**Kick-off: walking robot kit for schools and clubs**

School workshops and robot clubs want a two-legged walking robot for lessons and contests. They run the robots themselves and mend them between lessons, so few kinds of spare should keep one going. We are to design a tabletop biped kit with six driven joints. We plan 1,000 kits a year.

What it has to do:
- Stand still on either foot without a balance sensor, since the first lessons have no balance code.
- Lift the other foot at least 15 mm, sole level, and take steps of at least 30 mm.
- Turn forward and backward somersaults, resting upside down with its electronics clear of the table.
- Walk for 0.9 hours on a charge.
- Stop all drives with one switch.

What it must fit:
- The clubs' storage box: standing, the robot may be 220 mm wide, 120 mm deep and 270 mm high.
- A mass of 900 g at most, ready to walk.
- The clubs' chargers, which take two-cell 7.4 V lithium packs with a JST XH balance plug.
- The Arduino Nano that the lessons are written for, and gamepad receivers with the nine-pole PlayStation 2 plug.

It works indoors, on dry, level tables, and it will fall over often. A pupil with hand tools should be able to change any joint's drive within 30 minutes.

Our own shop prints, mills, turns, saws, laser-cuts, folds and assembles. Outside firms mould plastics and rubber, cast, stamp, extrude, plate, anodise and populate circuit boards, and we buy drives, batteries and fasteners from catalogues.

# The design

**What one foot has to carry**

I size everything for the full 900 g, which weighs 8.8 N. The hard case is standing on one foot.

- Sideways, the weight acts at the robot's middle. With the legs 98 mm apart, that is 49 mm from the standing leg, a moment of 8.8 × 0.049 = 0.43 N m on every joint above that foot and on the deck.
- Fore and aft, a flat foot can't carry weight beyond its own end. A sole 105 mm long limits the ankle to 8.8 × 0.0525 = 0.46 N m.

**Decisions**

1. **All six joints pitch.** Each leg gets a hip, a knee and an ankle on parallel axes.
   - The alternative is to spend one joint a leg on a sideways ankle, which leans the body over the standing foot. With only hip and knee left to pitch, lifting the foot by 28° of hip and 66° of knee would tilt the sole 38°. Its toe would drop 52.5 × sin 38° − 32.5 × (1 − cos 38°) = 25 mm, more than the lift.
   - With three pitch joints the same move lifts a level foot 125 − 72 cos 28° − 53 cos 38° = 19.7 mm, and shifts it only about 1 mm fore and aft.

2. **The feet reach under the body's middle.** Without a sideways joint, the standing foot must already lie under the weight.
   - Two full plates can't both cover the middle without lying on each other. So each sole has two fingers, 29 × 9 mm, which pass beside those of the other foot.
   - They end 11 mm beyond the middle, which is the sideways margin. Longer fingers soon meet the other sole, 7 mm further on.
   - Neighbouring fingers are 5.5 mm apart. A step of 125 × 2 sin 9° = 39 mm lands with at least 15 mm between them.
   - The price is that a foot must be lifted clear before it swings.

3. **One twin-shaft bus servo for every joint.** It is rated at 0.55 N m and stalls at 1.67 N m.
   - The ankle needs 0.46 N m. A knee crouched to 66° on one leg stands 72 × sin 28° = 34 mm ahead of the weight and needs 0.30 N m. A hip holding a 0.23 kg leg out level, its centre about 80 mm away, needs 0.18 N m.
   - A micro hobby servo stalls near 0.2 N m and fails at the ankle.
   - A single-shaft servo would take the 0.43 N m sideways moment on one cantilevered shaft. Discs on both faces, 46 mm apart, turn it into a pair of 9.4 N forces.
   - One type also means one spare.

4. **One U bracket in three places.** It holds the hip to the deck, and two of them back to back make the shin.
   - A one-piece shin would be a second part to stock.
   - The bracket is 5052 aluminium, 2 mm thick, with its back 26.5 mm from the axis. At the hip one arm takes 9.4 N from the sideways pair and half the weight, which bends the web to about 13.8 × 19 / 9.3 = 28 MPa, against a yield near 190 MPa. A stall twists the web harder, with 1,670 / (0.30 × 13.6 × 2²) = 102 MPa of shear. Yield in shear is near 110 MPa, so a stall test must confirm it, or the bracket needs thicker sheet.

5. **The thigh is one channel.** Hip and knee servos sit tail to tail, with their axes 72 mm apart, in a 1.5 mm aluminium channel that opens to the rear. The servos slide in from behind and take five screws each. Both flanges have the same holes, so one channel fits either leg.

6. **The sole is one sheet with two tabs.** It is 1.5 mm aluminium, and its tabs fold up out of the sole to hold the ankle servo.
   - The whole weight on one fingertip gives 8.8 × 29 / 3.4 = 75 MPa at the root.
   - Turned half round, the same piece is the other foot.

7. **A flat deck with a plate upright at each end.** On its head the robot rests on the plates' top edges, 265 mm above the soles' floor. The gamepad socket ends at 212.3 mm and the Nano's button, the highest part, at 213.8 mm, so 51.2 mm stays free.
   - Legs, deck and end plates are separate, so a broken plate is changed alone.
   - Deck and plates are 4 mm polycarbonate. Acrylic is stiffer but brittle, and broken acrylic can cut a pupil. On one leg the deck sees about 431 / 133 = 3.2 MPa at the hip holes.
   - A folded 2 mm aluminium angle joins each plate to the deck. The full weight pushed sideways at the plate's top gives 8.8 × 77 / 12.4 = 55 MPa at its first deck screw.

8. **Power and data on one chain a leg.** Six separate servo leads would have to cross the moving joints. A three-wire bus needs one lead from servo to servo, and reports each angle back.
   - The hip-to-knee lead runs in front of the thigh. The knee-to-ankle lead makes a loop behind the shin, which pays out as the joints bend. Clips hold the deck leads.
   - Six stalled servos draw 6 × 2.3 = 13.8 A. The 1,500 mAh pack gives 22.5 A and the main fuse is 15 A.
   - The pack hangs under the deck between the hips on hook-and-loop tape, with a keyed plug behind the deck. It is 35 mm wide, which leaves 4.9 mm to the screw heads of each hip.

**Making, for 1,000 kits a year**

No frame part repays a moulding tool at this volume, so all are cut from sheet.

- Deck and two shoulder plates: black polycarbonate, which a laser would char, so it is milled with the film on and deburred. The inner corners need a 2 mm cutter. The eight hip holes in the deck are drilled 3.1 mm in a jig, because they set the legs' direction.
- Two angles, six U brackets, two thigh channels, two soles: 5052-H32, laser-cut, bent at an inside radius of one thickness, tumbled and anodised black. Holes close to a bend are drilled after bending, so that they stay round. Each U bracket has four holes tapped M3.
- Controller: four-layer FR4 board, 82 × 60 mm, with sockets for the Nano and the receiver.
- Bought: servos with both discs, battery, plugs, posts, clips and screws.

**Assembly**

1. Give each servo its address and cut-out limits, centre it, and fit both discs.
2. Screw hip and knee servos into the thigh channel, and the ankle servo between the sole's tabs.
3. Bolt two U brackets web to web as the shin. Slide all brackets over their discs and screw them on.
4. Fit posts, angles and shoulder plates to the deck.
5. Screw each leg on from above, into the hip bracket's threads. No nut has to be held over the servo.
6. Fit the controller, plug in both chains, and connect the battery last. Sweep every joint and store its zero.

To change a hip servo, take off the controller and the leg, four screws each. Then nine screws free the bracket and five the case.

**Check against the brief**

- Stand on either foot: met in statics, with 11 mm sideways and at least 40 mm fore and aft. Heavy additions on one side use up the 11 mm.
- Foot lift 15 mm: met by the joint angles, 19.7 mm, but still to be measured on polycarbonate plates. A bent deck also swings the lifted foot inward, so what is left of the 7 mm between fingertips and the other sole has to be measured too.
- Step 30 mm: met, 39 mm.
- Somersaults: to be tested, on the 81 mm shoulder plates. I estimate 0.7 N m at a joint, above the rating but below stall. At 0.8 A for the rated 0.55 N m, it draws about 0.8 × 0.7 / 0.55 = 1.0 A, where the cut-out starts to count its 2 s. That load must therefore pass within 2 s, or the move must be changed. Upside down, the hips are 107.5 mm above the table. With hip and knee at their 90° limits, a level sole stays 107.5 − 85.5 = 22 mm off it. Only the toe or heel of a tilted foot reaches the table, with 61.7 − 54.5 = 7 mm to spare at most, so the test must show that the robot can get up from there. If it can't, the joint limits or the plates' height must change.
- Electronics clear when upside down: met for the board and its parts. A receiver may stand 52.7 mm out of its socket before it touches the table, where plates 25 mm lower would clear only 27.7 mm. The clubs' receivers have to be measured against that.
- 0.9 hours: not shown yet. At an estimated 1.2 A the pack lasts 0.8 × 1.5 / 1.2 = 1.0 hour with a fifth of the charge left in, which spares a lithium pack. A 1,200 mAh pack would last 0.8 hours. The Nano's input can add up to 0.25 A, which leaves 0.8 × 1.5 / 1.45 = 0.83 hours. The whole walking current is still to be measured: above 0.8 × 1.5 / 0.9 = 1.33 A the pack must be larger again.
- One switch: met. The joints have no brakes, so the robot sinks when it is switched off.
- Size: met, 199 × 105 × 265 mm over the screw heads, where 220 × 120 × 270 mm is allowed.
- Mass 900 g: to be tested. I estimate 825 g, with 88 g for the pack.
- Charger, Nano and gamepad: met, with a two-cell 7.4 V pack that has a JST XH balance plug, two 15-pole sockets for the Nano and a nine-pole PlayStation 2 socket.
- Drive changed in 30 minutes: to be tested.
- Few kinds of spare: met, with one kind of servo and six kinds of sheet part.

**Weak spots that stay open**

- Play in the deck and shin holes can turn the feet by about 1.2° each, which takes 2 mm of the 5.5 mm between fingers. The servos' backlash has still to be taken off the rest.
- The joints' end stops are in software only, and one joint moved alone can bring the soles together. The controller's software must refuse such moves before release.
- The chain's plugs are rated 3 A, but carry 6.9 A for up to 2 s if a whole leg stalls. Their maker must confirm that peak, or the servos' cut-outs must be set to act sooner.
- The robot falls often, so deck and shoulder plates need a drop test. So does the 2.6 mm strip of sole outside the outer tab. Polycarbonate bends more than acrylic, so the foot lift has to be measured on it.

design.py (build123d, millimetres) builds the pieces and their assembly, and ends with product, the parts list, where each made piece names the folder of its shop programs. Its other words: bodies: what moves as one, the first standing still; joins: how the copies of a body hold; joints: a tree, each at 0 in the pose drawn; cables: drawn only; order: each copy with the way it comes from, and how far; show: about six seconds of the product at work; yearly: how many are made in a year; spec: the ratings, loads, sizes and flows of such a product; drives: what moves each axis; balances: it walks, flies, swims or balances. Part 1 of 2:

FILE: design.py
"""Six-servo cross-foot biped. x runs along the deck, -y is forward, the left leg stands at +x."""
import math
from functools import cache

from build123d import *


BASE = (Align.CENTER, Align.CENTER, Align.MIN)
SIDES = (1, -1)

# ---- Skeleton
LEG_X = 49
ANKLE_Z = 32.5
THIGH = 72
BRACKET_REACH = 26.5  # from a joint's axis to the back of its U bracket
SHIN_Z = ANKLE_Z + BRACKET_REACH
KNEE_Z = SHIN_Z + BRACKET_REACH
HIP_Z = KNEE_Z + THIGH
DECK_Z = HIP_Z + BRACKET_REACH
JOINT_RANGE = 90  # the controller's limit; the soles interlock, so a foot is lifted clear before it swings far

# ---- Holes
M2_CLEAR, M3_CLEAR = 2.2, 3.2
M2_FREE, M3_FREE = 2.4, 3.4  # where a cut or bent piece meets another
M3_FITTED = 3.1  # drilled in a jig: the hip screws clock each leg on the deck within 0.4 degrees
PILOT = 1.6  # for 2 mm thread-forming screws
HOLE_CIRCLE = 14
DIAMOND = [(HOLE_CIRCLE / 2 * c, HOLE_CIRCLE / 2 * s) for c, s in ((1, 0), (0, 1), (-1, 0), (0, -1))]

# ---- Polycarbonate plates
PLATE_T = 4
DECK_L, DECK_W, DECK_R = 186, 56, 2
APRON_L, APRON_W, APRON_R = 86, 65, 3
DECK_TOP = DECK_Z + PLATE_T
SHOULDER_W, SHOULDER_H, SHOULDER_R = 102, 81, 1
SHOULDER_NECK, SHOULDER_WING = 20, 30  # heights at which the slope begins and ends
NOTCH_W, NOTCH_DEPTH = 24, 6.5
SPARE_D, SPARE_PITCH, SPARE_HEIGHT = 3, (80, 7), 42.5
CENTRE_HOLE = 7

# ---- Sheet metal; every inside bend radius is one thickness
BRACKET_T, BRACKET_SPAN, BRACKET_W = 2, 50, 20
ARM_HOLE, WEB_HOLE = 8, 6
SHIN_BOLTS = [(14 * a, 5 * b) for a in SIDES for b in SIDES]  # close holes: the two brackets of a shin align within 0.8 degrees
HIP_BOLTS, HIP_THREAD = [(5 * a, 5 * b) for a in SIDES for b in SIDES], 3  # tapped M3
SHEET = 1.5
FORK = 36.3  # between the cheeks that hold a servo case
CHANNEL_L, CHANNEL_H, CHANNEL_MID = 37, 22.5, 12.5  # mid: from the web's face to the servos' middle plane
SCALLOP_W, SCALLOP_DEPTH = 28, 4.5
CHANNEL_SPARE = 3
ANGLE_T, ANGLE_W, ANGLE_FOOT, ANGLE_RISE = 2, 22, 15, 22.5  # foot, rise: from the heel to the two hole circles
ANGLE_SCREWS = [(s * (DECK_L / 2 - ANGLE_FOOT + x), y) for s in SIDES for x, y in DIAMOND if x >= 0]  # the fourth hole lies over the hip bracket
SOLE_L, SOLE_IN, SOLE_OUT, SOLE_R = 105, 31, 24.5, 4  # in, out: from the leg's middle to the long edges
FINGER_L, FINGER_W, FINGER_R = 29, 9, 3
FINGER_Y = (-33.5, 48)  # the heel finger, which one sole turned half round gives
TAB_W, TAB_H, TAB_RELIEF, BRIDGE = 20, 16, 1.5, 7.5

# ---- Twin-shaft bus servo, bought with its two discs: its z is the output axis, x runs to the tail
CASE_HEAD, CASE_TAIL, CASE_W, CASE_R = -10, 30, 20, 1.5
CASE_MID, CASE_L = (CASE_HEAD + CASE_TAIL) / 2, CASE_TAIL - CASE_HEAD
FACE_Z, CASE_EDGE = 18, 0.5
SEAMS, SEAM = (6.5, -9), 0.25  # where gear cover and rear cover meet the middle case, and the width of the groove there
SCREW_Y, NEAR_ROW, FAR_ROW, PILOT_DEPTH = 7, 20, 27, 5.5
FACE_SCREWS = [(NEAR_ROW, SCREW_Y), (NEAR_ROW, -SCREW_Y), (FAR_ROW, 0)]
TAIL_SCREWS = [(FAR_ROW, s * SCREW_Y) for s in SIDES]
SPARE_PILOTS = [(a * SCREW_Y, b * SCREW_Y) for a in SIDES for b in SIDES]
CASE_SCREWS, SCREW_SINK = [(x, s * SCREW_Y) for x in (-7, 13) for s in SIDES], (4.2, 1.8)  # sunk in the rear cover
NOSE_D, NOSE_TOP, NOSE_LOBE = 13, 19.6, (10, 5)  # lobe: reach and width of the cap over the gear pin
IDLER_BOSS_D, IDLER_BOSS_END, IDLER_HOLE = 6, -21.3, (2.1, 7)
SOCKET_X, SOCKET_Z, SOCKET_MOUTH = 5, -10, 9.7
SHAFT_D, SHAFT_FOOT, SHAFT_THREAD = 6, 12, 7
SPLINE, SPLINE_Z = (25, 5.9, 5.3), (19.1, 22)  # the standard 25-tooth servo spline: teeth, outside and root diameter
MOUTH = 0.3  # the lead-in chamfer of bores and shaft ends

# ---- Discs
DISC_D, DISC_T, DISC_HUB_D, DISC_EDGE = 20, 2.8, 8, 0.5  # edge: the chamfer that leads the bracket over the rim
DISC_FACE = BRACKET_SPAN / 2 - BRACKET_T
SPLINE_GRIP = 0.02  # the drive disc is a push fit, so much tight on the diameter
IDLER_IN, IDLER_OUT = 0.4, 0.3  # the idler floats along its boss: in to let the bracket on, out to meet a wide one
IDLER_T, IDLER_BOSS_L, IDLER_HUB_D, IDLER_RECESS_D, IDLER_PLAY = 2.2, 4.2, 11, 7.8, 0.1

# ---- Three-pole bus connector, 2.5 mm pitch (Molex 5268 socket, 5264 plug)
BUS_PITCH, BUS_PIN = 2.5, 0.7
SOCKET_W, SOCKET_H, SOCKET_DEPTH, SOCKET_PINS = 9.9, 4.9, 5.5, 6.6  # pins: from the mouth to the solder legs
PLUG_NOSE, PLUG_OUT = (8.5, 4.5, 3.5), 3
PLUG_RIBS, PLUG_RIB_W = (-3, 3), 0.8  # they key the plug
GRIP = 0.04  # by so much spring contacts are smaller than their pins

# ---- Battery plugs: an XT30 pair behind the deck, and the pack's JST XH balance plug under it
XT30_W, XT30_T, XT30_KEY, XT30_WALL, XT30_PITCH, XT30_PIN = 10.2, 5.2, 1.5, 0.7, 5, 2
XT30_NOSE, XT30_FEMALE_L, XT30_MALE_L = 5.8, 6.6, 13.4  # the two lengths run from where the housings meet
XT30_AT, XT30_SLOPE, POWER_WIRE_D, POWER_BEND = (-1, 45, 183), 52, 2.3, 8.5
BALANCE_PLUG, BALANCE_AT = (9.8, 7.5, 4.1), (3, 22)
CUP = 1.5  # the depth to which a wire enters its plug

# ---- Controller and battery
POST_H, POST_AF = 8, 5.5
POSTS = [(36.5 * a, 26 * b) for a in SIDES for b in SIDES]
BOARD_L, BOARD_W, BOARD_T, BOARD_R = 82, 60, 1.6, 3
BOARD_Z = DECK_TOP + POST_H
BOARD_TOP = BOARD_Z + BOARD_T
PITCH = 2.54
NANO_AT, NANO_L, NANO_W, NANO_ROWS, NANO_PINS = (-4, -3), 43.2, 17.8, 6 * PITCH, 15
NANO_SOCKET_H, NANO_STRIP_H, HEADER_PIN = 7.1, 2.5, 0.64
NANO_SMALL_PARTS = [(x, y) for x in (-15.5, -13) for y in (-4.2, -1.4, 1.4, 4.2)] + [(x, 5.2 * s) for x in (9.5, 12.5) for s in SIDES]  # lamps, resistors and capacitors
GAMEPAD_AT, GAMEPAD_L, GAMEPAD_W, GAMEPAD_H = (-7, -20), 42.5, 9.5, 14.7
GAMEPAD_PINS = [13 * group + 4 * pin for group in (1, 0, -1) for pin in (1, 0, -1)]  # PlayStation 2 port, pins 1 to 9: seen into the socket, round side down, pin 1 is on the right
SWITCH_AT, JACK_AT, TERMINAL_AT, JUMPER_AT = (1.5, 22.5), (24, 31), (12.7, 25.3), (-30.6, -24)
SWITCH_W, SWITCH_H, SWITCH_OUT, SWITCH_STEM, SWITCH_TRAVEL = 8.5, 8.2, 12.5, 3.3, 2.5
SWITCH_PINS, SWITCH_DRILL = [(x, y) for y in (-2.5, 2.5) for x in (-2.5, 0, 2.5)], 0.9
JACK_SLOT, JACK_TABS = (3, 1), [(0, -13.7, 0), (0, -7.7, 0), (-4.7, -10.7, 90)]  # centre pin, sleeve and switch: place and turn
JACK_AXIS, JACK_L, JACK_DEPTH = 6.5, 14, 9.5
TERMINAL_PITCH, TERMINAL_MOUTH = 5, (3.9, 3)  # mouth: out from the pins and up from the board
PORT_Y = {1: -17, -1: 0}  # bus sockets in the board's ends
BATTERY, TAPE = (35, 70, 17), (25, 50, 1.5)
BATTERY_R, SLEEVE_RIM, SLEEVE_T = 7, 2.5, 0.4  # the shrunk sleeve turns in over each end
BATTERY_Z = DECK_Z - TAPE[2] - BATTERY[2] / 2
CLIP_AT, CLIP_PAD, CLIP_EYE = (52, 21), (10, 10, 1.2), 3.4  # the clips that relieve the deck leads
WIRE_D, TWIST_R, TWIST_LAY, UNTWISTED = 1.3, 0.85, 24, 14  # untwisted: the length at each plug


def level(z):
    return Plane.XY.offset(z)


def polar(r, angle):
    return r * math.cos(angle), r * math.sin(angle)


# ================================================================ frame
def make_deck():
    with BuildPart() as deck:
        with BuildSketch() as plan:
            RectangleRounded(DECK_L, DECK_W, DECK_R)
            RectangleRounded(APRON_L, APRON_W, APRON_R)
            fillet([v for v in plan.vertices() if abs(abs(v.X) - APRON_L / 2) + abs(abs(v.Y) - DECK_W / 2) < 0.01], 1)
            with Locations(*[(s * LEG_X, 0) for s in SIDES]):
                with Locations(*HIP_BOLTS):
                    Circle(M3_FITTED / 2, mode=Mode.SUBTRACT)
            with Locations(*ANGLE_SCREWS, *POSTS):
                Circle(M3_FREE / 2, mode=Mode.SUBTRACT)
        extrude(amount=PLATE_T)
    return deck.part


def make_shoulder_plate():
    half = [(DECK_W / 2, 0), (DECK_W / 2, SHOULDER_NECK), (SHOULDER_W / 2, SHOULDER_WING), (SHOULDER_W / 2, SHOULDER_H)]
    notch_r = (NOTCH_W**2 / 4 + NOTCH_DEPTH**2) / (2 * NOTCH_DEPTH)
    with BuildPart() as plate:
        with BuildSketch() as face:
            Polygon(*half, *[(-x, y) for x, y in reversed(half)], align=None)
            fillet(face.vertices(), SHOULDER_R)
            with Locations((0, SHOULDER_H - NOTCH_DEPTH + notch_r)):
                Circle(notch_r, mode=Mode.SUBTRACT)
            with Locations((0, PLATE_T + ANGLE_RISE)):
                Circle(CENTRE_HOLE / 2, mode=Mode.SUBTRACT)
                with Locations(*DIAMOND):
                    Circle(M3_FREE / 2, mode=Mode.SUBTRACT)
            with Locations((0, SPARE_HEIGHT)):
                with GridLocations(*SPARE_PITCH, 2, 2):
                    Circle(SPARE_D / 2, mode=Mode.SUBTRACT)
        extrude(amount=PLATE_T)
    return plate.part


def u_section(span, height, t):
    """A U of sheet t, span wide outside, with the back of its web on y = 0."""
    with BuildSketch() as section:
        with Locations((0, height)):
            RectangleRounded(span, 2 * height, 2 * t)
            RectangleRounded(span - 2 * t, 2 * (height - t), t, mode=Mode.SUBTRACT)
        Rectangle(span, 2 * height, mode=Mode.INTERSECT)
    return section.sketch


def make_u_bracket():
    section = u_section(BRACKET_SPAN, BRACKET_REACH + BRACKET_W, BRACKET_T)
    with BuildPart() as bracket:
        extrude(Plane.XZ * section, BRACKET_W / 2, both=True)
        with BuildSketch(Plane.YZ):  # the arms
            Rectangle(BRACKET_W, 2 * BRACKET_REACH)
            with Locations((0, BRACKET_REACH)):
                Circle(BRACKET_W / 2)
                Circle(ARM_HOLE / 2, mode=Mode.SUBTRACT)
                with PolarLocations(HOLE_CIRCLE / 2, 8):
                    Circle(M2_CLEAR / 2, mode=Mode.SUBTRACT)
        extrude(amount=BRACKET_SPAN, both=True, mode=Mode.INTERSECT)
        with BuildSketch():  # the web
            Circle(WEB_HOLE / 2)
            with Locations(*SHIN_BOLTS):
                Circle(M3_CLEAR / 2)
            with Locations(*HIP_BOLTS):
                Circle(HIP_THREAD / 2)
        extrude(amount=BRACKET_T, mode=Mode.SUBTRACT)
    return bracket.part


# Holes in each flange of the thigh channel: along the leg, from the servos' middle plane, diameter
CHANNEL_HOLES = [(s * (THIGH / 2 - x), y, M2_FREE) for s in SIDES for x, y in FACE_SCREWS + TAIL_SCREWS]
CHANNEL_HOLES += [(0, s * SCREW_Y, CHANNEL_SPARE) for s in SIDES] + [(0, 0, CENTRE_HOLE)]
SCALLOP_R = (SCALLOP_W**2 / 4 + SCALLOP_DEPTH**2) / (2 * SCALLOP_DEPTH)


def make_thigh_channel():
    section = u_section(FORK + 2 * SHEET, CHANNEL_H, SHEET)
    with BuildPart() as channel:
        extrude(Plane.XZ * section, CHANNEL_L / 2, both=True)
        with BuildSketch(Plane.YZ):  # the flanges
            RectangleRounded(CHANNEL_L, 2 * CHANNEL_H, SHEET)
            for along, across, d in CHANNEL_HOLES:
                with Locations((along, CHANNEL_MID + across)):
                    Circle(d / 2, mode=Mode.SUBTRACT)
        extrude(amount=FORK, both=True, mode=Mode.INTERSECT)
        with BuildSketch():
            with Locations(*[(0, s * (CHANNEL_L / 2 - SCALLOP_DEPTH + SCALLOP_R)) for s in SIDES]):
                Circle(SCALLOP_R)
        extrude(amount=SHEET, mode=Mode.SUBTRACT)
    return channel.part


def make_angle():
    """The heel lies on the y axis, the foot runs to -x."""
    section = u_section(4 * ANGLE_W, 2 * ANGLE_W, ANGLE_T)
    with BuildPart() as angle:
        extrude(Plane.XZ * Pos(-2 * ANGLE_W, 0) * section, ANGLE_W / 2, both=True)
        for plane, centre, bore in ((Plane.XY, (-ANGLE_FOOT, 0), 0), (Plane.YZ, (0, ANGLE_RISE), CENTRE_HOLE)):
            with BuildSketch(plane):
                SlotCenterPoint((0, 0), centre, ANGLE_W)
                with Locations(centre):
                    if bore:
                        Circle(bore / 2, mode=Mode.SUBTRACT)
                    with Locations(*DIAMOND):
                        Circle(M3_FREE / 2, mode=Mode.SUBTRACT)
            extrude(amount=2 * ANGLE_W, both=True, mode=Mode.INTERSECT)
    return angle.part


TAB_ROOT = FORK / 2 + 2 * SHEET  # where a tab's bend leaves the sole
WINDOW_END = TAB_ROOT + TAB_RELIEF / 2
TAB_HOLES = {1: FACE_SCREWS, -1: TAIL_SCREWS}  # the outer tab takes the drive face


@cache
def sole_plan():
    """The sole round the leg's middle, fingers toward -x, with the two windows that its tabs come from."""
    with BuildSketch() as plan:
        with Locations(((SOLE_OUT - SOLE_IN) / 2, 0)):
            Rectangle(SOLE_IN + SOLE_OUT, SOLE_L)
        with Locations(*[(-SOLE_IN - FINGER_L / 2, y) for y in FINGER_Y]):
            Rectangle(FINGER_L, FINGER_W)
        corners = [v for v in plan.vertices() if abs(v.Y) > SOLE_L / 2 - 1 and v.X > -SOLE_IN - 1]
        rest = [v for v in plan.vertices() if v not in corners]
        fillet(rest, FINGER_R)
        fillet([v for v in plan.vertices() if any((v.center() - c.center()).length < 0.01 for c in corners)], SOLE_R)
        with Locations(*[(s * (WINDOW_END + BRIDGE / 2) / 2, 0) for s in SIDES]):
            RectangleRounded(WINDOW_END - BRIDGE / 2, TAB_W + 2 * TAB_RELIEF, 0.5, mode=Mode.SUBTRACT)
        with Locations(*[(s * (TAB_ROOT + WINDOW_END) / 2, 0) for s in SIDES]):
            Rectangle(WINDOW_END - TAB_ROOT, TAB_W)
    return plan.sketch


def make_sole():
    plan = sole_plan()
    with BuildPart() as sole:
        extrude(plan, SHEET)
        for s in SIDES:
            with BuildSketch(Plane.XZ):  # the bend
                with Locations((s * TAB_ROOT, 2 * SHEET)):
                    Circle(2 * SHEET)
                    Circle(SHEET, mode=Mode.SUBTRACT)
                with Locations((s * (TAB_ROOT - SHEET), SHEET)):
                    Rectangle(2 * SHEET, 2 * SHEET, mode=Mode.INTERSECT)
            extrude(amount=TAB_W / 2, both=True)
            with BuildSketch(Plane.YZ.offset(s * (FORK + SHEET) / 2)) as tab:
                with Locations((0, (TAB_H + 2 * SHEET) / 2)):
                    Rectangle(TAB_W, TAB_H - 2 * SHEET)
                fillet(tab.vertices().group_by(Axis.Y)[-1], SHEET)
                with Locations(*[(y, ANKLE_Z - x) for x, y in TAB_HOLES[s]]):
                    Circle(M2_FREE / 2, mode=Mode.SUBTRACT)
            extrude(amount=SHEET / 2, both=True)
    return sole.part


# ================================================================ controller
def make_controller():
    with BuildPart() as board:
        with BuildSketch():
            RectangleRounded(BOARD_L, BOARD_W, BOARD_R)
            with Locations(*POSTS):
                Circle(M3_CLEAR / 2, mode=Mode.SUBTRACT)
            with Locations(*[Location((JACK_AT[0] + x, JACK_AT[1] + y), turn) for x, y, turn in JACK_TABS]):
                SlotOverall(*JACK_SLOT, mode=Mode.SUBTRACT)
            with Locations(SWITCH_AT):
                with Locations(*SWITCH_PINS):
                    Circle(SWITCH_DRILL / 2, mode=Mode.SUBTRACT)
        extrude(amount=BOARD_T)
    return board.part


# ================================================================ bought parts
def make_screw(d, length, head_d, head_h):
    """Cross-recessed pan head on z = 0, shank down."""
    tip = [(0.38 * d, -length), (d / 2, 0.12 * d - length)]
    with BuildPart() as screw:
        with BuildSketch(Plane.XZ):
            with BuildLine():
                side = Polyline((0.25 * head_d, head_h), (0, head_h), (0, -length), *tip, (d / 2, 0), (head_d / 2, 0), (head_d / 2, 0.45 * head_h))
                RadiusArc(side @ 1, side @ 0, -0.35 * head_d)
            make_face()
        revolve(axis=Axis.Z)
        for angle in (0, 90):
            with BuildSketch(Plane.XZ.rotated((0, 0, angle))):
                Polygon((-0.45 * d, head_h), (-0.15 * d, 0.3 * head_h), (0.15 * d, 0.3 * head_h), (0.45 * d, head_h), align=None)
            extrude(amount=0.1 * d, both=True, mode=Mode.SUBTRACT)
    return screw.part


def make_nut():
    with BuildPart() as nut:
        with BuildSketch():
            RegularPolygon(2.75, 6, major_radius=False)
        extrude(amount=2.4)
        with BuildSketch(Plane.XZ):
            Polygon((1.5, 0), (2.7, 0), (3.3, 0.35), (3.3, 2.05), (2.7, 2.4), (1.5, 2.4), align=None)
        revolve(axis=Axis.Z, mode=Mode.INTERSECT)
    return nut.part


def make_post():
    with BuildPart() as post:
        Cylinder(0.59 * POST_AF, POST_H, align=BASE)
        chamfer(post.edges().filter_by(GeomType.CIRCLE), 0.08 * POST_AF)
        with BuildSketch():
            RegularPolygon(POST_AF / 2, 6, major_radius=False, rotation=30)
        extrude(amount=POST_H, mode=Mode.INTERSECT)
        Hole(1.5)  # M3
    return post.part


def make_servo_case():
    screw_head = make_screw(2, 1, SCREW_SINK[0] - 0.4, SCREW_SINK[1] - 0.2)
    with BuildPart() as case:
        with Locations((CASE_MID, 0)):
            Box(CASE_L, CASE_W, 2 * FACE_Z)
        fillet(case.edges().filter_by(Axis.Z), CASE_R)
        chamfer([e for f in case.faces().filter_by(Axis.Z) for e in f.edges()], CASE_EDGE)
        for z in SEAMS:
            with BuildSketch(level(z)):
                with Locations((CASE_MID, 0)):
                    Rectangle(CASE_L + 1, CASE_W + 1)
                    RectangleRounded(CASE_L - 2 * SEAM, CASE_W - 2 * SEAM, CASE_R - SEAM, mode=Mode.SUBTRACT)
            extrude(amount=SEAM / 2, both=True, mode=Mode.SUBTRACT)
        with BuildSketch(level(FACE_Z)):  # nose over the output bearing and the gear pin
            Circle(NOSE_D / 2)
            SlotCenterPoint((NOSE_LOBE[0] / 2, 0), (NOSE_LOBE[0], 0), NOSE_LOBE[1])
        extrude(amount=NOSE_TOP - FACE_Z)
        with Locations((0, 0, NOSE_TOP)):
            CounterBoreHole(SHAFT_D / 2 + 0.02, DISC_HUB_D / 2 + 0.4, 1, NOSE_TOP - SHAFT_FOOT)
        with Locations((0, 0, IDLER_BOSS_END)):
            Cylinder(IDLER_BOSS_D / 2, -FACE_Z - IDLER_BOSS_END, align=BASE)
            Cylinder(IDLER_HOLE[0] / 2, IDLER_HOLE[1], align=BASE, mode=Mode.SUBTRACT)
        chamfer(case.faces().sort_by(Axis.Z)[0].outer_wire().edges(), MOUTH)
        with Locations(*at_points(FACE_SCREWS + SPARE_PILOTS, FACE_Z), *at_points(TAIL_SCREWS, -FACE_Z, FLIP)):
            Hole(PILOT / 2, PILOT_DEPTH)
        with Locations(*at_points(CASE_SCREWS, SCREW_SINK[1] - FACE_Z, FLIP)):
            Cylinder(SCREW_SINK[0] / 2, SCREW_SINK[1], align=BASE, mode=Mode.SUBTRACT)
            add(screw_head)
        with Locations(*[(SOCKET_X, s * CASE_W / 2, SOCKET_Z - SOCKET_H / 2) for s in SIDES]):
            Box(SOCKET_W, 2 * (CASE_W / 2 - SOCKET_MOUTH + SOCKET_DEPTH), SOCKET_H, mode=Mode.SUBTRACT)
    return case.part


def serration(grip=0):
    """The corners of the servo spline, or with grip those of its socket."""
    teeth, outside, root = SPLINE
    corners = ((root, -0.39), (outside, -0.13), (outside, 0.13), (root, 0.39))
    return [polar((d - grip) / 2, (k + part) * 2 * math.pi / teeth) for k in range(teeth) for d, part in corners]


def make_servo_output():
    with BuildPart() as shaft:
        with Locations((0, 0, SHAFT_FOOT)):
            Cylinder(SHAFT_D / 2, SPLINE_Z[0] - SHAFT_FOOT, align=BASE)
        with BuildSketch(level(SPLINE_Z[0])):
            Polygon(*serration(), align=None)
        extrude(amount=SPLINE_Z[1] - SPLINE_Z[0])
        with BuildSketch(Plane.XZ):  # the spline's lead-in
            with Locations((SPLINE[1] / 2 - MOUTH - 0.1, SPLINE_Z[1])):
                Polygon((0, 0), (1, -1), (1, 0), align=None)
        revolve(axis=Axis.Z, mode=Mode.SUBTRACT)
        with Locations((0, 0, SPLINE_Z[1])):
            Hole(1.5, SHAFT_THREAD)  # M3
    return shaft.part


def make_drive_disc():
    with BuildPart() as disc:
        with Locations((0, 0, DISC_FACE - DISC_T)):
            Cylinder(DISC_D / 2, DISC_T, align=BASE)
        chamfer(disc.faces().sort_by(Axis.Z)[-1].edges(), DISC_EDGE)
        with Locations((0, 0, SPLINE_Z[0])):
            Cylinder(DISC_HUB_D / 2, DISC_FACE - DISC_T - SPLINE_Z[0], align=BASE)
        with BuildSketch(level(SPLINE_Z[0])):
            Polygon(*serration(SPLINE_GRIP), align=None)
        extrude(amount=SPLINE_Z[1] - SPLINE_Z[0], mode=Mode.SUBTRACT)
        with Locations((0, 0, DISC_FACE)):
            Hole(M3_CLEAR / 2)
            with Locations(*DIAMOND):
                Hole(1)  # M2
    return disc.part


def make_idler_disc():
    """The face for the bracket lies on z = 0. The head of its screw lies below that face, so the bracket slides over it."""
    length, recess, bore = DISC_FACE - FACE_Z - IDLER_IN, DISC_FACE + IDLER_BOSS_END + IDLER_OUT, IDLER_BOSS_D + IDLER_PLAY
    with BuildPart() as disc:
        Cylinder(DISC_D / 2, IDLER_T, align=BASE)
        chamfer(disc.faces().sort_by(Axis.Z)[0].edges(), DISC_EDGE)
        with BuildSketch(level(IDLER_T)):  # bosses, tied to the hub
            for angle in (0, 90):
                SlotCenterToCenter(HOLE_CIRCLE, 4, rotation=angle)
        extrude(amount=IDLER_BOSS_L - IDLER_T)
        with Locations((0, 0, IDLER_T)):
            Cylinder(IDLER_HUB_D / 2, length - IDLER_T, align=BASE)
        Cylinder(IDLER_RECESS_D / 2, recess, align=BASE, mode=Mode.SUBTRACT)
        with Locations((0, 0, length)):
            CounterSinkHole(bore / 2, bore / 2 + MOUTH, counter_sink_angle=90)
        with Locations(*DIAMOND):
            Hole(PILOT / 2)
    return disc.part


def make_servo_socket():
    """It stands on z = 0, with its mouth on y = 0, facing +y."""
    width, depth, height = PLUG_NOSE
    with BuildPart() as socket:
        with Locations((0, -SOCKET_DEPTH / 2)):
            Box(SOCKET_W, SOCKET_DEPTH, SOCKET_H, align=BASE)
        with Locations((0, -depth / 2, SOCKET_H / 2)):
            Box(width, depth, height, mode=Mode.SUBTRACT)
        with Locations(*[(x, 0, SOCKET_H / 2) for x in PLUG_RIBS]):
            Box(PLUG_RIB_W + 0.2, depth + 0.4, SOCKET_H, align=BASE, mode=Mode.SUBTRACT)
        with Locations(*[(k * BUS_PITCH, -depth + 1.75, SOCKET_H / 2) for k in (-1, 0, 1)]):
            Box(BUS_PIN, 3.5, BUS_PIN)
    return socket.part


def make_bus_socket():
    """The controller's socket: the same housing, with a comb that guides its legs."""
    housing = make_servo_socket()
    with BuildPart() as socket:
        add(housing)
        with Locations((0, -SOCKET_PINS, 0)):
            Box(SOCKET_W, 2 * (SOCKET_PINS - SOCKET_DEPTH), 2.8, align=BASE)
    return socket.part


def make_bus_plug():
    """In the coordinates of its socket."""
    width, depth, height = PLUG_NOSE
    with BuildPart() as plug:
        with Locations((0, -depth / 2, SOCKET_H / 2)):
            Box(width, depth, height)
        with Locations((0, PLUG_OUT / 2, SOCKET_H / 2)):
            Box(SOCKET_W - 0.2, PLUG_OUT, SOCKET_H - 0.7)
        with Locations(*[(x, (PLUG_OUT - depth / 2) / 2, (SOCKET_H + height) / 2) for x in PLUG_RIBS]):
            Box(PLUG_RIB_W, PLUG_OUT + depth / 2, 0.6, align=BASE)
        for k in (-1, 0, 1):
            with Locations((k * BUS_PITCH, -depth + 1.9, SOCKET_H / 2)):
                Box(BUS_PIN - GRIP, 3.8, BUS_PIN, mode=Mode.SUBTRACT)
            with Locations((k * BUS_PITCH, PLUG_OUT - CUP / 2, SOCKET_H / 2)):
                Box(1.8, CUP, 2.2, mode=Mode.SUBTRACT)
    return plug.part


def make_gamepad_socket():
    with BuildPart() as socket:
        with BuildSketch() as shell:
            Rectangle(GAMEPAD_L, GAMEPAD_W)
            fillet(shell.vertices().group_by(Axis.Y)[0], 4.5)
            fillet(shell.vertices().group_by(Axis.Y)[-1], 2)
        extrude(amount=GAMEPAD_H)
        with BuildSketch(level(GAMEPAD_H)):
            add(offset(shell.sketch, -1, mode=Mode.PRIVATE))
        extrude(amount=-8, mode=Mode.SUBTRACT)
        with BuildSketch(level(GAMEPAD_H - 8)):
            with Locations(*[(x, 0) for x in GAMEPAD_PINS[1::3]]):
                RectangleRounded(11.8, 4.6, 1.5)
            with Locations(*[(x, 0) for x in GAMEPAD_PINS]):
                Circle(0.8, mode=Mode.SUBTRACT)
        extrude(amount=7)
    return socket.part


def make_nano_socket():
    with BuildPart() as strip:
        Box(NANO_PINS * PITCH, PITCH, NANO_SOCKET_H, align=BASE)
        with Locations((0, 0, 1.5)):
            with GridLocations(PITCH, 0, NANO_PINS, 1):
                Box(HEADER_PIN - GRIP, HEADER_PIN, NANO_SOCKET_H, align=BASE, mode=Mode.SUBTRACT)
    return strip.part


def make_nano_board():
    """The Arduino Nano's card and pin strips; its underside lies on z = 0 and its USB port faces +x."""
    with BuildPart() as card:
        Box(NANO_L, NANO_W, BOARD_T, align=BASE)
        with Locations(*[(0, s * NANO_ROWS / 2, -NANO_STRIP_H) for s in SIDES]):
            Box(NANO_PINS * PITCH, PITCH, NANO_STRIP_H, align=BASE)
        with GridLocations(PITCH, NANO_ROWS, NANO_PINS, 2):
            Box(HEADER_PIN, HEADER_PIN, 10, mode=Mode.SUBTRACT)
        with GridLocations(NANO_L - PITCH, NANO_ROWS, 2, 2):
            Hole(0.8)
        with Locations((PITCH - NANO_L / 2, 0)):  # for the programming header
            with GridLocations(PITCH, PITCH, 2, 3):
                Hole(0.5)
    return card.part


def make_nano_pin():
    with BuildPart() as pin:
        with Locations((0, 0, -NANO_STRIP_H - 4.5)):
            Box(HEADER_PIN, HEADER_PIN, NANO_STRIP_H + BOARD_T + 5.7, align=BASE)
        with Locations((0, 0, BOARD_T)):
            Cone(0.9, 0.5, 0.7, align=BASE)
    return pin.part


def make_nano_usb():
    """Mini-B shell, mouth toward +x."""
    with BuildPart() as shell:
        with BuildSketch(Plane.YZ):
            Polygon((-3.2, 0), (3.2, 0), (3.85, 1.6), (3.85, 3.9), (-3.85, 3.9), (-3.85, 1.6), align=None)
        extrude(amount=-7.5)
        offset(amount=-0.4, openings=shell.faces().sort_by(Axis.X)[-1])
        with Locations((-4, 0, 2.3)):
            Box(6.4, 5, 0.9)
    return shell.part


def make_nano_chip():
    with BuildPart() as chip:
        Box(7, 7, 1.1, align=BASE, rotation=(0, 0, 45))
        chamfer(chip.faces().sort_by(Axis.Z)[-1].edges(), 0.25)
    return chip.part


def make_nano_small_part():
    with BuildPart() as part:
        Box(1.6, 0.8, 0.7, align=BASE)
    return part.part


def make_nano_button():
    with BuildPart() as button:
        Box(3.6, 8, 2, align=BASE)
        with Locations((0, 2, 2)):
            Box(1.4, 1.4, 3, align=BASE)
    return button.part


def make_power_switch():
    with BuildPart() as body:
        Box(SWITCH_W, SWITCH_W, SWITCH_H, align=BASE)
        chamfer(body.faces().sort_by(Axis.Z)[-1].edges(), 0.3)
        with Locations(*[(0, s * SWITCH_W / 2, SWITCH_H * 0.4) for s in SIDES]):  # windows where the housing snaps on its base
            Box(SWITCH_W * 0.4, 0.4, 1.4, mode=Mode.SUBTRACT)
        with Locations((0, 0, SWITCH_H)):
            Box(SWITCH_STEM + 0.2, SWITCH_STEM + 0.2, 3, mode=Mode.SUBTRACT)
        with Locations((0, 0, SWITCH_H - SWITCH_TRAVEL - 1.9)):  # room for the stem's foot
            Box(SWITCH_STEM + 1.2, SWITCH_STEM + 1.2, SWITCH_TRAVEL + 1.2, align=BASE, mode=Mode.SUBTRACT)
        with Locations(*[(x, y, -1.25) for x, y in SWITCH_PINS]):
            Box(0.6, 0.3, 4.5)
    return body.part


def make_power_switch_stem():
    with BuildPart() as stem:
        with Locations((0, 0, SWITCH_H - 1.75)):
            Box(SWITCH_STEM + 1, SWITCH_STEM + 1, 1, align=BASE)
            Box(SWITCH_STEM, SWITCH_STEM, SWITCH_OUT - SWITCH_H + 1.75, align=BASE)
        chamfer(stem.faces().sort_by(Axis.Z)[-1].edges(), 0.3)
    return stem.part


def make_barrel_jack():
    """For a 5.5 x 2.1 plug; the mouth lies on y = 0 and faces +y."""
    with BuildPart() as jack:
        with Locations((0, -1.75)):
            Box(9, 3.5, 11, align=BASE)
        with BuildSketch(Plane.XZ):
            with Locations((0, JACK_AXIS / 2)):
                Rectangle(9, JACK_AXIS)
            with Locations((0, JACK_AXIS)):
                Circle(4.05)
        extrude(amount=JACK_L)
        with Locations(Location((0, 0, JACK_AXIS), (-90, 0, 0))):
            CounterBoreHole(1, 3.2, JACK_DEPTH)
        with Locations(*[Location((x, y), turn) for x, y, turn in JACK_TABS]):
            Box(2.4, 0.4, 7)
    return jack.part


def make_barrel_jack_pin():
    """The centre pin, riveted through the jack's back."""
    with BuildPart() as pin:
        for d, start, end in ((2, 1, JACK_L), (3, JACK_DEPTH - 0.5, JACK_DEPTH), (3, JACK_L, JACK_L + 0.5)):
            with BuildSketch(Plane.XZ.offset(start)):
                with Locations((0, JACK_AXIS)):
                    Circle(d / 2)
            extrude(amount=end - start)
    return pin.part


def make_jumper_header():
    with BuildPart() as header:
        Box(PITCH, 3 * PITCH, 2.5, align=BASE)
        with GridLocations(0, PITCH, 1, 3):
            Box(HEADER_PIN, HEADER_PIN, 2.5, align=BASE, mode=Mode.SUBTRACT)
    return header.part


def make_jumper_pin():
    with BuildPart() as pin:
        Box(HEADER_PIN, HEADER_PIN, 8.5, align=BASE)
    return pin.part


def make_jumper():
    with BuildPart() as cap:
        Box(2.4, 2 * PITCH, 6, align=BASE)
        with GridLocations(0, PITCH, 1, 2):
            Box(HEADER_PIN - GRIP, HEADER_PIN, 6, align=BASE, mode=Mode.SUBTRACT)
    return cap.part


def make_battery():
    width, length, height = BATTERY
    with BuildPart() as pack:
        Box(*BATTERY)
        fillet(pack.edges().filter_by(Axis.Y), BATTERY_R)
        fillet([e for f in pack.faces().filter_by(Axis.Y) for e in f.edges()], 1.5)
        for s in SIDES:
            with BuildSketch(Plane.XZ.offset(s * length / 2)):
                RectangleRounded(width - 2 * SLEEVE_RIM, height - 2 * SLEEVE_RIM, BATTERY_R - SLEEVE_RIM)
            extrude(amount=SLEEVE_T, both=True, mode=Mode.SUBTRACT)
    return pack.part


def xt30_outline(inset=0):
    """Square at the plus pole and bevelled at the minus pole, which keys the pair."""
    with BuildSketch() as outline:
        Rectangle(XT30_W - 2 * inset, XT30_T - 2 * inset)
        chamfer(outline.vertices().group_by(Axis.X)[0], XT30_KEY - inset / 2)
    return outline.sketch


def make_battery_plug():
    """The female half, on the pack; the housings meet on z = 0."""
    body, nose = xt30_outline(), xt30_outline(XT30_WALL + 0.05)
    with BuildPart() as plug:
        extrude(body, -XT30_FEMALE_L)
        extrude(nose, XT30_NOSE - 0.2)
        with GridLocations(XT30_PITCH, 0, 2, 1):
            Cylinder((XT30_PIN - GRIP) / 2, XT30_NOSE, align=BASE, mode=Mode.SUBTRACT)
            with Locations((0, 0, -XT30_FEMALE_L)):
                Cylinder(POWER_WIRE_D / 2 + 0.1, CUP, align=BASE, mode=Mode.SUBTRACT)
    return plug.part


def make_supply_plug():
    """The male half, whose leads stay in the controller's terminal."""
    body, pocket = xt30_outline(), xt30_outline(XT30_WALL)
    with BuildPart() as plug:
        extrude(body, XT30_MALE_L)
        extrude(pocket, XT30_NOSE, mode=Mode.SUBTRACT)
        with GridLocations(XT30_PITCH, 0, 2, 1):
            with Locations((0, 0, 1)):
                Cylinder(XT30_PIN / 2, XT30_NOSE, align=BASE)  # slit crosswise as sold, so that it springs into its socket
            with Locations((0, 0, XT30_MALE_L)):
                Hole(POWER_WIRE_D / 2 + 0.1, CUP)
    return plug.part


def make_balance_plug():
    """Its wires enter from +y."""
    width, length, height = BALANCE_PLUG
    with BuildPart() as plug:
        Box(width, length, height)
        with GridLocations(BUS_PITCH, 0, 3, 1):
            with Locations((0, (length - CUP) / 2)):
                Box(1.8, CUP, 2.2, mode=Mode.SUBTRACT)
            with Locations((0, -length / 2)):
                Box(0.8, length, 0.8, mode=Mode.SUBTRACT)
    return plug.part


def make_lead_clip():
    """Its adhesive pad lies on z = 0; the lead runs along y."""
    with BuildPart() as clip:
        with BuildSketch(Plane.XZ):
            with Locations((0, CLIP_PAD[2] + CLIP_EYE / 2)):
                Circle(CLIP_EYE / 2 + 0.9)
                Circle(CLIP_EYE / 2, mode=Mode.SUBTRACT)
                Rectangle(1.6, CLIP_EYE, align=(Align.CENTER, Align.MIN), mode=Mode.SUBTRACT)
        extrude(amount=2.5, both=True)
        Box(*CLIP_PAD, align=BASE)
    return clip.part


def make_battery_tape():
    with BuildPart() as tape:
        Box(*TAPE, align=BASE)
    return tape.part


# Name: thread, length, head diameter and height
MACHINE_SCREWS = {  # ISO 7045 with a nylon locking patch, which the standard's name leaves out; 0.15 N m on polycarbonate
    "Frame screw": (3, 10, 5.6, 2.4),
    "Hip screw": (HIP_THREAD, 8, 5.6, 2.4),
    "Shin screw": (3, 8, 5.6, 2.4),
    "Post screw": (3, 8, 5.6, 2.4),
    "Board screw": (3, 5, 5.6, 2.4),
    "Centre screw": (3, 6, 5.6, 2.4),
    "Drive disc screw": (2, 5, 4, 1.6),
}
FORMING_SCREWS = {  # blunt-ended, for plastics; the thread that they form locks them
    "Idler disc screw": (2, 6, 3.8, 1.6),
    "Face screw": (2, 6, 3.8, 1.6),
    "Idler screw": (2.6, 6, 7.2, 1.2),
}
FORMING_PITCH = {2: 0.8, 2.6: 0.9}

# ================================================================ places
LEGS = {1: "left", -1: "right"}
AXES = {"hip": (HIP_Z, -1), "knee": (KNEE_Z, 1), "ankle": (ANKLE_Z, -1)}  # height, and the way the servo's tail points
SERVO_KEYS = [(s, axis) for s in SIDES for axis in AXES]
SERVOS = [Plane((s * LEG_X, 0, AXES[axis][0]), (0, 0, AXES[axis][1]), (s, 0, 0)).location for s, axis in SERVO_KEYS]
HALF_TURN = {1: Rot(0, 0, 0), -1: Rot(0, 0, 180)}
FLIP = Rot(180, 0, 0)
CHEEK = FORK / 2 + SHEET
NANO = Pos(*NANO_AT, BOARD_TOP + NANO_SOCKET_H + NANO_STRIP_H)
PORTS = {s: Pos(s * BOARD_L / 2, PORT_Y[s], BOARD_TOP) * Rot(0, 0, -90 * s) for s in SIDES}
SHOULDER_BOLTS = [HALF_TURN[s] * Pos(DECK_L / 2 + PLATE_T, y, DECK_TOP + ANGLE_RISE + z) * Rot(0, 90, 0) for s in SIDES for y, z in DIAMOND]
ANGLE_BOLTS = [Pos(x, y, DECK_TOP + ANGLE_T) for x, y in ANGLE_SCREWS]
SHIN_PLACES = [Pos(s * LEG_X + x, y, SHIN_Z + BRACKET_T) for s in SIDES for x, y in SHIN_BOLTS]
HIP_PLACES = [Pos(s * LEG_X + x, y, DECK_TOP) for s in SIDES for x, y in HIP_BOLTS]
XT30 = Pos(XT30_AT) * Rot(0, 90 - XT30_SLOPE, 0)
BALANCE = Pos(*BALANCE_AT, BATTERY_Z - (BATTERY[2] + BALANCE_PLUG[2]) / 2)


def servo_socket(servo, way):
    """The socket of a servo that faces forward (-1) or back (1)."""
    side = way * round((servo * Pos(0, 1, 0)).position.Y)
    return servo * Pos(SOCKET_X, side * SOCKET_MOUTH, SOCKET_Z) * Rot(0, 180, 0) * HALF_TURN[side]


def in_servos(piece, *places):
    return [servo * place * piece for servo in SERVOS for place in places or [Pos()]]


def at_points(points, z, turn=Rot(0, 0, 0)):
    return [Pos(x, y, z) * turn for x, y in points]

PLUGGED = [(k, way) for k, (_, axis) in enumerate(SERVO_KEYS) for way in (-1, 1) if (axis, way) != ("ankle", -1)]

if __name__ == "__main__":
    screw = {name: make_screw(*sizes) for name, sizes in (MACHINE_SCREWS | FORMING_SCREWS).items()}
    nut, post, bracket, socket, port, plug = make_nut(), make_post(), make_u_bracket(), make_servo_socket(), make_bus_socket(), make_bus_plug()
    shoulder, angle, channel, sole = make_shoulder_plate(), make_angle(), make_thigh_channel(), make_sole()
    nano_socket, nano_pin, small_part, jumper_pin, clip = make_nano_socket(), make_nano_pin(), make_nano_small_part(), make_jumper_pin(), make_lead_clip()
    assembly = Compound(children=[
        Pos(0, 0, DECK_Z) * make_deck(),  # Deck-1
        *[HALF_TURN[s] * Plane.YZ.location * Pos(0, DECK_Z, DECK_L / 2) * shoulder for s in SIDES],  # Shoulder plate
        *[HALF_TURN[s] * Pos(DECK_L / 2, 0, DECK_TOP) * angle for s in SIDES],  # Angle
        *[Pos(s * LEG_X, 0, z) * turn * bracket for s in SIDES for z, turn in ((DECK_Z, FLIP), (SHIN_Z, Rot(0, 0, 0)), (SHIN_Z, FLIP))],  # U bracket
        *[Pos(s * LEG_X, -CHANNEL_MID, KNEE_Z + THIGH / 2) * Rot(-90, 0, 0) * channel for s in SIDES],  # Thigh channel
        *[HALF_TURN[s] * Pos(LEG_X, 0, 0) * sole for s in SIDES],  # Sole
        *[place * screw["Shin screw"] for place in SHIN_PLACES],  # Shin screw
        *[place * screw["Frame screw"] for place in SHOULDER_BOLTS + ANGLE_BOLTS],  # Frame screw
        *[place * screw["Hip screw"] for place in HIP_PLACES],  # Hip screw
        *[place * Pos(0, 0, -2 * BRACKET_T) * FLIP * nut for place in SHIN_PLACES],  # Nut
        *[place * Pos(0, 0, -PLATE_T - ANGLE_T) * FLIP * nut for place in SHOULDER_BOLTS + ANGLE_BOLTS],  # Nut
        *in_servos(make_servo_case()),  # Servo case
        *in_servos(make_servo_output()),  # Servo output
        *[servo_socket(servo, way) * socket for servo in SERVOS for way in (-1, 1)],  # Servo socket
        *[place * port for place in PORTS.values()],  # Bus socket
        *[place * plug for place in [*(servo_socket(SERVOS[k], way) for k, way in PLUGGED), *PORTS.values()]],  # Bus plug
        *in_servos(screw["Face screw"], *at_points(FACE_SCREWS, CHEEK), *at_points(TAIL_SCREWS, -CHEEK, FLIP)),  # Face screw
        *in_servos(make_drive_disc()),  # Drive disc
        *in_servos(make_idler_disc(), Pos(0, 0, -DISC_FACE)),  # Idler disc
        *in_servos(screw["Centre screw"], Pos(0, 0, DISC_FACE)),  # Centre screw
        *in_servos(screw["Idler screw"], Pos(0, 0, IDLER_BOSS_END) * FLIP),  # Idler screw
        *in_servos(screw["Drive disc screw"], *at_points(DIAMOND, BRACKET_SPAN / 2)),  # Drive disc screw
        *in_servos(screw["Idler disc screw"], *at_points(DIAMOND, -BRACKET_SPAN / 2, FLIP)),  # Idler disc screw
        *[place * post for place in at_points(POSTS, DECK_TOP)],  # Post
        *[place * screw["Post screw"] for place in at_points(POSTS, DECK_Z, FLIP)],  # Post screw
        Pos(0, 0, BOARD_Z) * make_controller(),  # Controller-1
        *[place * screw["Board screw"] for place in at_points(POSTS, BOARD_TOP)],  # Board screw
        Pos(*GAMEPAD_AT, BOARD_TOP) * make_gamepad_socket(),  # Gamepad socket-1
        *[Pos(NANO_AT[0], NANO_AT[1] + s * NANO_ROWS / 2, BOARD_TOP) * nano_socket for s in SIDES],  # Nano socket
        NANO * make_nano_board(),  # Nano board-1
        *[NANO * place * nano_pin for place in GridLocations(PITCH, NANO_ROWS, NANO_PINS, 2)],  # Nano pin
        NANO * Pos(NANO_L / 2 + 0.5, 0, BOARD_T) * make_nano_usb(),  # Nano USB port-1
        NANO * Pos(3, 0, BOARD_T) * make_nano_chip(),  # Nano chip-1
        NANO * Pos(-9, 0, BOARD_T) * make_nano_button(),  # Nano button-1
        *[NANO * place * small_part for place in at_points(NANO_SMALL_PARTS, BOARD_T)],  # Nano small part
        Pos(*SWITCH_AT, BOARD_TOP) * make_power_switch(),  # Power switch-1
        Pos(*SWITCH_AT, BOARD_TOP) * make_power_switch_stem(),  # Power switch stem-1
        Pos(*JACK_AT, BOARD_TOP) * make_barrel_jack(),  # Barrel jack-1
        Pos(*JACK_AT, BOARD_TOP) * make_barrel_jack_pin(),  # Barrel jack pin-1
        Pos(*JUMPER_AT, BOARD_TOP) * make_jumper_header(),  # Jumper header-1
        *[Pos(JUMPER_AT[0], JUMPER_AT[1] + k * PITCH, BOARD_TOP) * jumper_pin for k in (1, 0, -1)],  # Jumper pin
        Pos(JUMPER_AT[0], JUMPER_AT[1] + PITCH / 2, BOARD_TOP + 2.5) * make_jumper(),  # Jumper-1
        *[Pos(s * CLIP_AT[0], CLIP_AT[1], DECK_TOP) * clip for s in SIDES],  # Lead clip
        Pos(0, 0, DECK_Z - TAPE[2]) * make_battery_tape(),  # Battery tape-1
        Pos(0, 0, BATTERY_Z) * make_battery(),  # Battery-1
        BALANCE * make_balance_plug(),  # Balance plug-1
        XT30 * make_battery_plug(),  # Battery plug-1
        XT30 * make_supply_plug(),  # Supply plug-1
    ])


# ================================================================ product
def numbers(name, k, each=1, after=0):
    """The copies of a piece in servo or leg k, counted on after those that serve elsewhere."""
    return [f"{name}-{after + k * each + n + 1}" for n in range(each)]


def servo_name(k):
    return f"{LEGS[SERVO_KEYS[k][0]]} {SERVO_KEYS[k][1]}"


def servo_bodies(k):
    """The link that carries a servo's case, and the one that its output turns with."""
    side, axis = LEGS[SERVO_KEYS[k][0]], SERVO_KEYS[k][1]
    return {"hip": (f"{side} thigh", "trunk"), "knee": (f"{side} thigh", f"{side} shin"), "ankle": (f"{side} foot", f"{side} shin")}[axis]


def point(place, x=0, y=0, z=0):
    return [round(v, 2) for v in (place * Pos(x, y, z)).position]


def heading(place, x=0, y=0, z=0):
    return [round(v, 3) for v in (place * Pos(x, y, z)).position - place.position]


def socket_copy(k, way):
    return f"Servo socket-{2 * k + (way > 0) + 1}"


def plug_copy(k, way):
    return f"Bus plug-{PLUGGED.index((k, way)) + 1}"


ON_CASE = {"Servo case": 1, "Servo socket": 2, "Face screw": 5, "Idler screw": 1}
ON_OUTPUT = {"Servo output": 1, "Drive disc": 1, "Idler disc": 1, "Centre screw": 1, "Drive disc screw": 4, "Idler disc screw": 4}
PITCH_AXIS = [-1, 0, 0]  # a positive angle swings the lower link forward
VOLTS, STALL, STALL_AMPS, SPEED = 7.4, 1.67, 2.3, 375  # the servo's ratings
RATED = 0.55  # a third of the stall torque, at 0.8 A

bodies, joints, drives, joins = {"trunk": []}, [], [], []
for leg, side in enumerate(LEGS.values()):
    bodies[f"{side} thigh"] = numbers("Thigh channel", leg)
    bodies[f"{side} shin"] = numbers("U bracket", leg, 3)[1:] + numbers("Shin screw", leg, 4) + numbers("Nut", leg, 4)
    bodies[f"{side} foot"] = numbers("Sole", leg)
for k, servo in enumerate(SERVOS):
    name, (case_body, output_body), n = servo_name(k), servo_bodies(k), k + 1
    bodies[case_body] += [copy for piece, each in ON_CASE.items() for copy in numbers(piece, k, each)] + [plug_copy(*key) for key in PLUGGED if key[0] == k]
    bodies[output_body] += [copy for piece, each in ON_OUTPUT.items() for copy in numbers(piece, k, each)]
    case_above = AXES[SERVO_KEYS[k][1]][1]
    upper, lower = (case_body, output_body)[::case_above]
    joints.append({"name": name, "type": "hinge", "on": upper, "moves": lower, "at": point(servo), "axis": PITCH_AXIS, "range": [-JOINT_RANGE, JOINT_RANGE]})
    drives.append({"joint": name, "by": [f"Servo case-{n}", f"Servo output-{n}"], "rated": RATED, "peak": STALL, "speed": SPEED, "brake": False})
    joins.append([f"Drive disc-{n}", f"Servo output-{n}", "press"])
joins += [[plug_copy(*key), socket_copy(*key), "press"] for key in PLUGGED]  # spring contacts and a friction lock, undone by hand

PORT_SOCKETS = numbers("Bus socket", 0, 2)
PORT_PLUGS = [f"Bus plug-{len(PLUGGED) + n}" for n in (1, 2)]
ON_CONTROLLER = ["Gamepad socket-1", "Nano socket-1", "Nano socket-2", "Power switch-1", "Barrel jack-1", *numbers("Jumper pin", 0, 3), *PORT_SOCKETS]
NANO_PARTS = ["Nano board-1", "Nano USB port-1", "Nano chip-1", "Nano button-1", *numbers("Nano pin", 0, 2 * NANO_PINS), *numbers("Nano small part", 0, len(NANO_SMALL_PARTS))]
joins += [[copy, "Controller-1", "solder"] for copy in ON_CONTROLLER] + [[*pair, "press"] for pair in zip(PORT_PLUGS, PORT_SOCKETS)]
# All thirty pins of the Nano, the jumper and the battery's plug stick in spring contacts and pull out by hand
joins += [["Nano pin-1", "Nano socket-2", "press"], ["Nano pin-2", "Nano socket-1", "press"], ["Jumper-1", "Jumper pin-1", "press"], ["Supply plug-1", "Battery plug-1", "press"]]
joins += [[copy, "Deck-1", "glue"] for copy in ("Battery tape-1", "Lead clip-1", "Lead clip-2")]  # self-adhesive
joins += [["Battery-1", "Battery tape-1", "glue"]]  # only one half of the tape is stuck to the pack, which peels off at the hooks

UP, DOWN, BACK, FRONT = [0, 0, 1], [0, 0, -1], [0, 1, 0], [0, -1, 0]


def put(copies, way=None, travel=40):
    copies = [copies] if isinstance(copies, str) else copies
    return {"put": copies, "from": way, "travel": travel} if way else {"put": copies}


def servo_steps(k):
    """The servo is given its address and driven to its centre; then both discs go on, and stay on by themselves."""
    front, rear, n = heading(SERVOS[k], z=1), heading(SERVOS[k], z=-1), k + 1
    return [{"group": f"{servo_name(k)} servo", "steps": [
        put([f"Servo case-{n}", f"Servo output-{n}", *numbers("Servo socket", k, 2)]),
        put(f"Drive disc-{n}", front, 10), put(f"Idler disc-{n}", rear, 10), put(f"Idler screw-{n}", rear, 15)]}]


def leg_steps(leg):
    s, side = SIDES[leg], LEGS[SIDES[leg]]
    out, inward = [s, 0, 0], [-s, 0, 0]
    hip, knee, ankle = range(3 * leg, 3 * leg + 3)
    hip_bracket, upper, lower = numbers("U bracket", leg, 3)

    def case_screws(k):
        screws = numbers("Face screw", k, ON_CASE["Face screw"])
        return [put(screws[:len(FACE_SCREWS)], out, 15), put(screws[len(FACE_SCREWS):], inward, 15)]

    def disc_screws(k):
        return [put(numbers("Centre screw", k) + numbers("Drive disc screw", k, 4), out, 15), put(numbers("Idler disc screw", k, 4), inward, 15)]

    return [*servo_steps(hip), *servo_steps(knee), *servo_steps(ankle),
            {"group": f"{side} foot", "steps": [put(numbers("Sole", leg)), put(f"@{side} ankle servo", UP), *case_screws(ankle)]},
            {"group": f"{side} shin", "steps": [put(lower), put(upper, UP), put(numbers("Shin screw", leg, 4), UP), put(numbers("Nut", leg, 4), DOWN)]},
            {"group": f"{side} leg", "steps": [
                put(numbers("Thigh channel", leg)), put(f"@{side} hip servo", BACK), *case_screws(hip), put(f"@{side} knee servo", BACK), *case_screws(knee),
                put(hip_bracket, UP), *disc_screws(hip), put(f"@{side} shin", DOWN), *disc_screws(knee), put(f"@{side} foot", DOWN), *disc_screws(ankle)]}]


def bolts(leg, each, after):
    """The frame screws of one face of an angle, and their nuts, which are counted on from those of the shins."""
    return numbers("Frame screw", leg, each, after), numbers("Nut", leg, each, after + len(SHIN_PLACES))


order = [*leg_steps(0), *leg_steps(1),
         {"group": "controller", "steps": [put("Controller-1"), put(ON_CONTROLLER + ["Power switch stem-1", "Barrel jack pin-1", "Jumper header-1"], UP, 20), put(NANO_PARTS, UP, 20), put("Jumper-1", UP, 20)]},
         put("Deck-1"), put(numbers("Post", 0, 4), UP), put(numbers("Post screw", 0, 4), DOWN), put(numbers("Lead clip", 0, 2), UP, 20)]
for leg, s in enumerate(SIDES):
    shoulder_screws, shoulder_nuts = bolts(leg, 4, 0)
    angle_screws, angle_nuts = bolts(leg, 3, len(SHOULDER_BOLTS))
    order += [put(numbers("Angle", leg), UP), put(angle_screws, UP), put(angle_nuts, DOWN),
              put(numbers("Shoulder plate", leg), [s, 0, 0]), put(shoulder_screws, [s, 0, 0]), put(shoulder_nuts, [-s, 0, 0], 10),
              put(f"@{LEGS[s]} leg", DOWN, 200), put(numbers("Hip screw", leg, 4), UP)]
order += [put("@controller", UP, 60), put(numbers("Board screw", 0, 4), UP), put("Battery tape-1", DOWN, 20)]
order += [put([plug_copy(*key) for key in PLUGGED if key[1] == way], [0, way, 0], 15) for way in (-1, 1)]
order += [put(copy, [s, 0, 0], 15) for copy, s in zip(PORT_PLUGS, SIDES)]
order += [put(["Battery-1", "Balance plug-1", "Battery plug-1"], DOWN, 40), put("Supply plug-1", heading(XT30, z=1), 7)]


def bus_lead(start, route, end):
    """Three twisted wires from one plug to another. start, end: (body, socket's place); route: [(body, point)]."""
    mouths = [Vector(point(place, 0, PLUG_OUT, SOCKET_H / 2)) for _, place in (start, end)]
    ways = [Vector(heading(start[1], y=1)), -Vector(heading(end[1], y=1))]
    marks = [(start[0], mouths[0]), (start[0], mouths[0] + ways[0] * 2), *((body, Vector(p)) for body, p in route), (end[0], mouths[1] - ways[1] * 2), (end[0], mouths[1])]
    path = Edge.make_spline([p for _, p in marks])
    twisted = path.length - 2 * UNTWISTED
    count = round(twisted / (TWIST_LAY / 4))
    strands = [[[start[0], point(start[1], k * BUS_PITCH, PLUG_OUT - CUP, SOCKET_H / 2), list(ways[0])]] for k in (-1, 0, 1)]
    across = Vector(heading(start[1], x=1))
    for step in range(count + 1):
        t = (UNTWISTED + twisted * step / count) / path.length
        centre, along = path @ t, path % t
        across = (across - along * across.dot(along)).normalized()
        body = min(marks, key=lambda mark: (mark[1] - centre).length)[0]
        for k, strand in enumerate(strands):
            c, s = polar(1, math.pi * (step / 2 + 1 - k * 2 / 3))
            radial = across * c + along.cross(across) * s
            way = (along + along.cross(radial) * (2 * math.pi * TWIST_R / TWIST_LAY)).normalized()
            strand.append([body, [round(v, 2) for v in centre + radial * TWIST_R], [round(v, 3) for v in way]])
    for k, strand in zip((-1, 0, 1), strands):
        strand.append([end[0], point(end[1], k * BUS_PITCH, PLUG_OUT - CUP, SOCKET_H / 2), list(ways[1])])
    return [{"d": WIRE_D, "finish": "black rubber", "through": strand} for strand in strands]


def wire(d, colour, body, *stations):
    return {"d": d, "finish": f"{colour} rubber", "through": [[body, at, way] for at, way in stations]}


# The course of each lead
THIGH_LEAD = {1: [(36, -21, 147), (36.5, -22, 138), (37, -20, 122), (37.5, -21, 106), (37.5, -20.5, 97)],
              -1: [(-32, -20.5, 151), (-25.5, -21, 140), (-33, -20.5, 118), (-43, -23, 100), (-41, -21, 92)]}
LOOP_R = 8  # a loop behind each shin pays out as knee and ankle bend
DECK_LEAD = {1: [(52, -21.5, 197.5), (49.5, -28, 193.5), (43, -27, 190.5), (41, -19, 190.5), (45, -10, 193), (50, 3, 193.5)],
             -1: [(-51.5, 5.5, 197)]}

# Servo rail: 7.4 V from the two-cell pack (22.5 A), through the XT30 pair (15 A, 30 A peak), 18 AWG leads, terminal J1 (16 A), a 15 A fuse, the MOSFET that the
#   power switch opens, and a second one that blocks reversed leads. It carries 1.2 A walking, 6 A lasting at most, and 13.8 A for 2 s with all six servos stalled.
# Logic rail: the Nano's input, 0.25 A, by a diode from the servo rail, or by a 0.5 A resettable fuse and a diode from the jack (7 to 12 V adapter, for programming).
#   The jack reaches neither pack nor servos. The Nano gives 5 V, 0.2 A in all to the spare headers and 3.3 V, 30 mA to the gamepad port.
# The pack is unplugged and charged off the robot, on a balance charger. The buzzer warns at 6.6 V.
# Servos (motor, driver and angle sensor inside; 2.3 A stalled): one chain of three 22 AWG wires a leg (ground, 7.4 V, data) to hip, knee and ankle.
#   Each servo's cut-out is set to drop its torque after 2 s above 1 A, and at 70 C. So a chain's 3 A plugs carry 3 A lasting at most, and 6.9 A for 2 s,
#   which warms a contact by 20 K. The chain's resettable fuse (3 A hold, 5 A trip) rides through that peak, and opens on a shorted lead.
# The power switch is the stop: it cuts all drives.
cables = []
for leg, s in enumerate(SIDES):
    thigh, shin, foot = (f"{LEGS[s]} {link}" for link in ("thigh", "shin", "foot"))
    hip, knee, ankle = SERVOS[3 * leg:3 * leg + 3]
    x = s * (LEG_X + SOCKET_Z - SOCKET_H / 2)
    through_clip = [(s * CLIP_AT[0], CLIP_AT[1] + y, DECK_TOP + CLIP_PAD[2] + CLIP_EYE / 2) for y in (-5, -2.5, 0, 2.5, 5)]
    over_edge = [(s * 50, 39, DECK_Z), (s * 43, 47, HIP_Z + 2.5)]
    route = [("trunk", p) for p in DECK_LEAD[s] + through_clip + over_edge] + [(thigh, (x, 30, HIP_Z - 11.5))]
    cables += bus_lead(("trunk", PORTS[s]), route, (thigh, servo_socket(hip, 1)))
    cables += bus_lead((thigh, servo_socket(hip, -1)), [(thigh, p) for p in THIGH_LEAD[s]], (thigh, servo_socket(knee, -1)))
    loop = [(shin, (s * (LEG_X + 3 - LOOP_R * math.cos(turn)), 15 + 0.8 * turn, SHIN_Z - LOOP_R * math.sin(turn))) for turn in (k * math.pi / 2 for k in range(5))]
    down_shin = [(thigh, (x + s * 5, 20, KNEE_Z - 4)), *loop, (foot, (x + s * 6, 20, ANKLE_Z + 2))]
    cables += bus_lead((thigh, servo_socket(knee, 1)), down_shin, (foot, servo_socket(ankle, 1)))
PACK_END, along = BATTERY[1] / 2 - SLEEVE_T, heading(XT30, z=1)
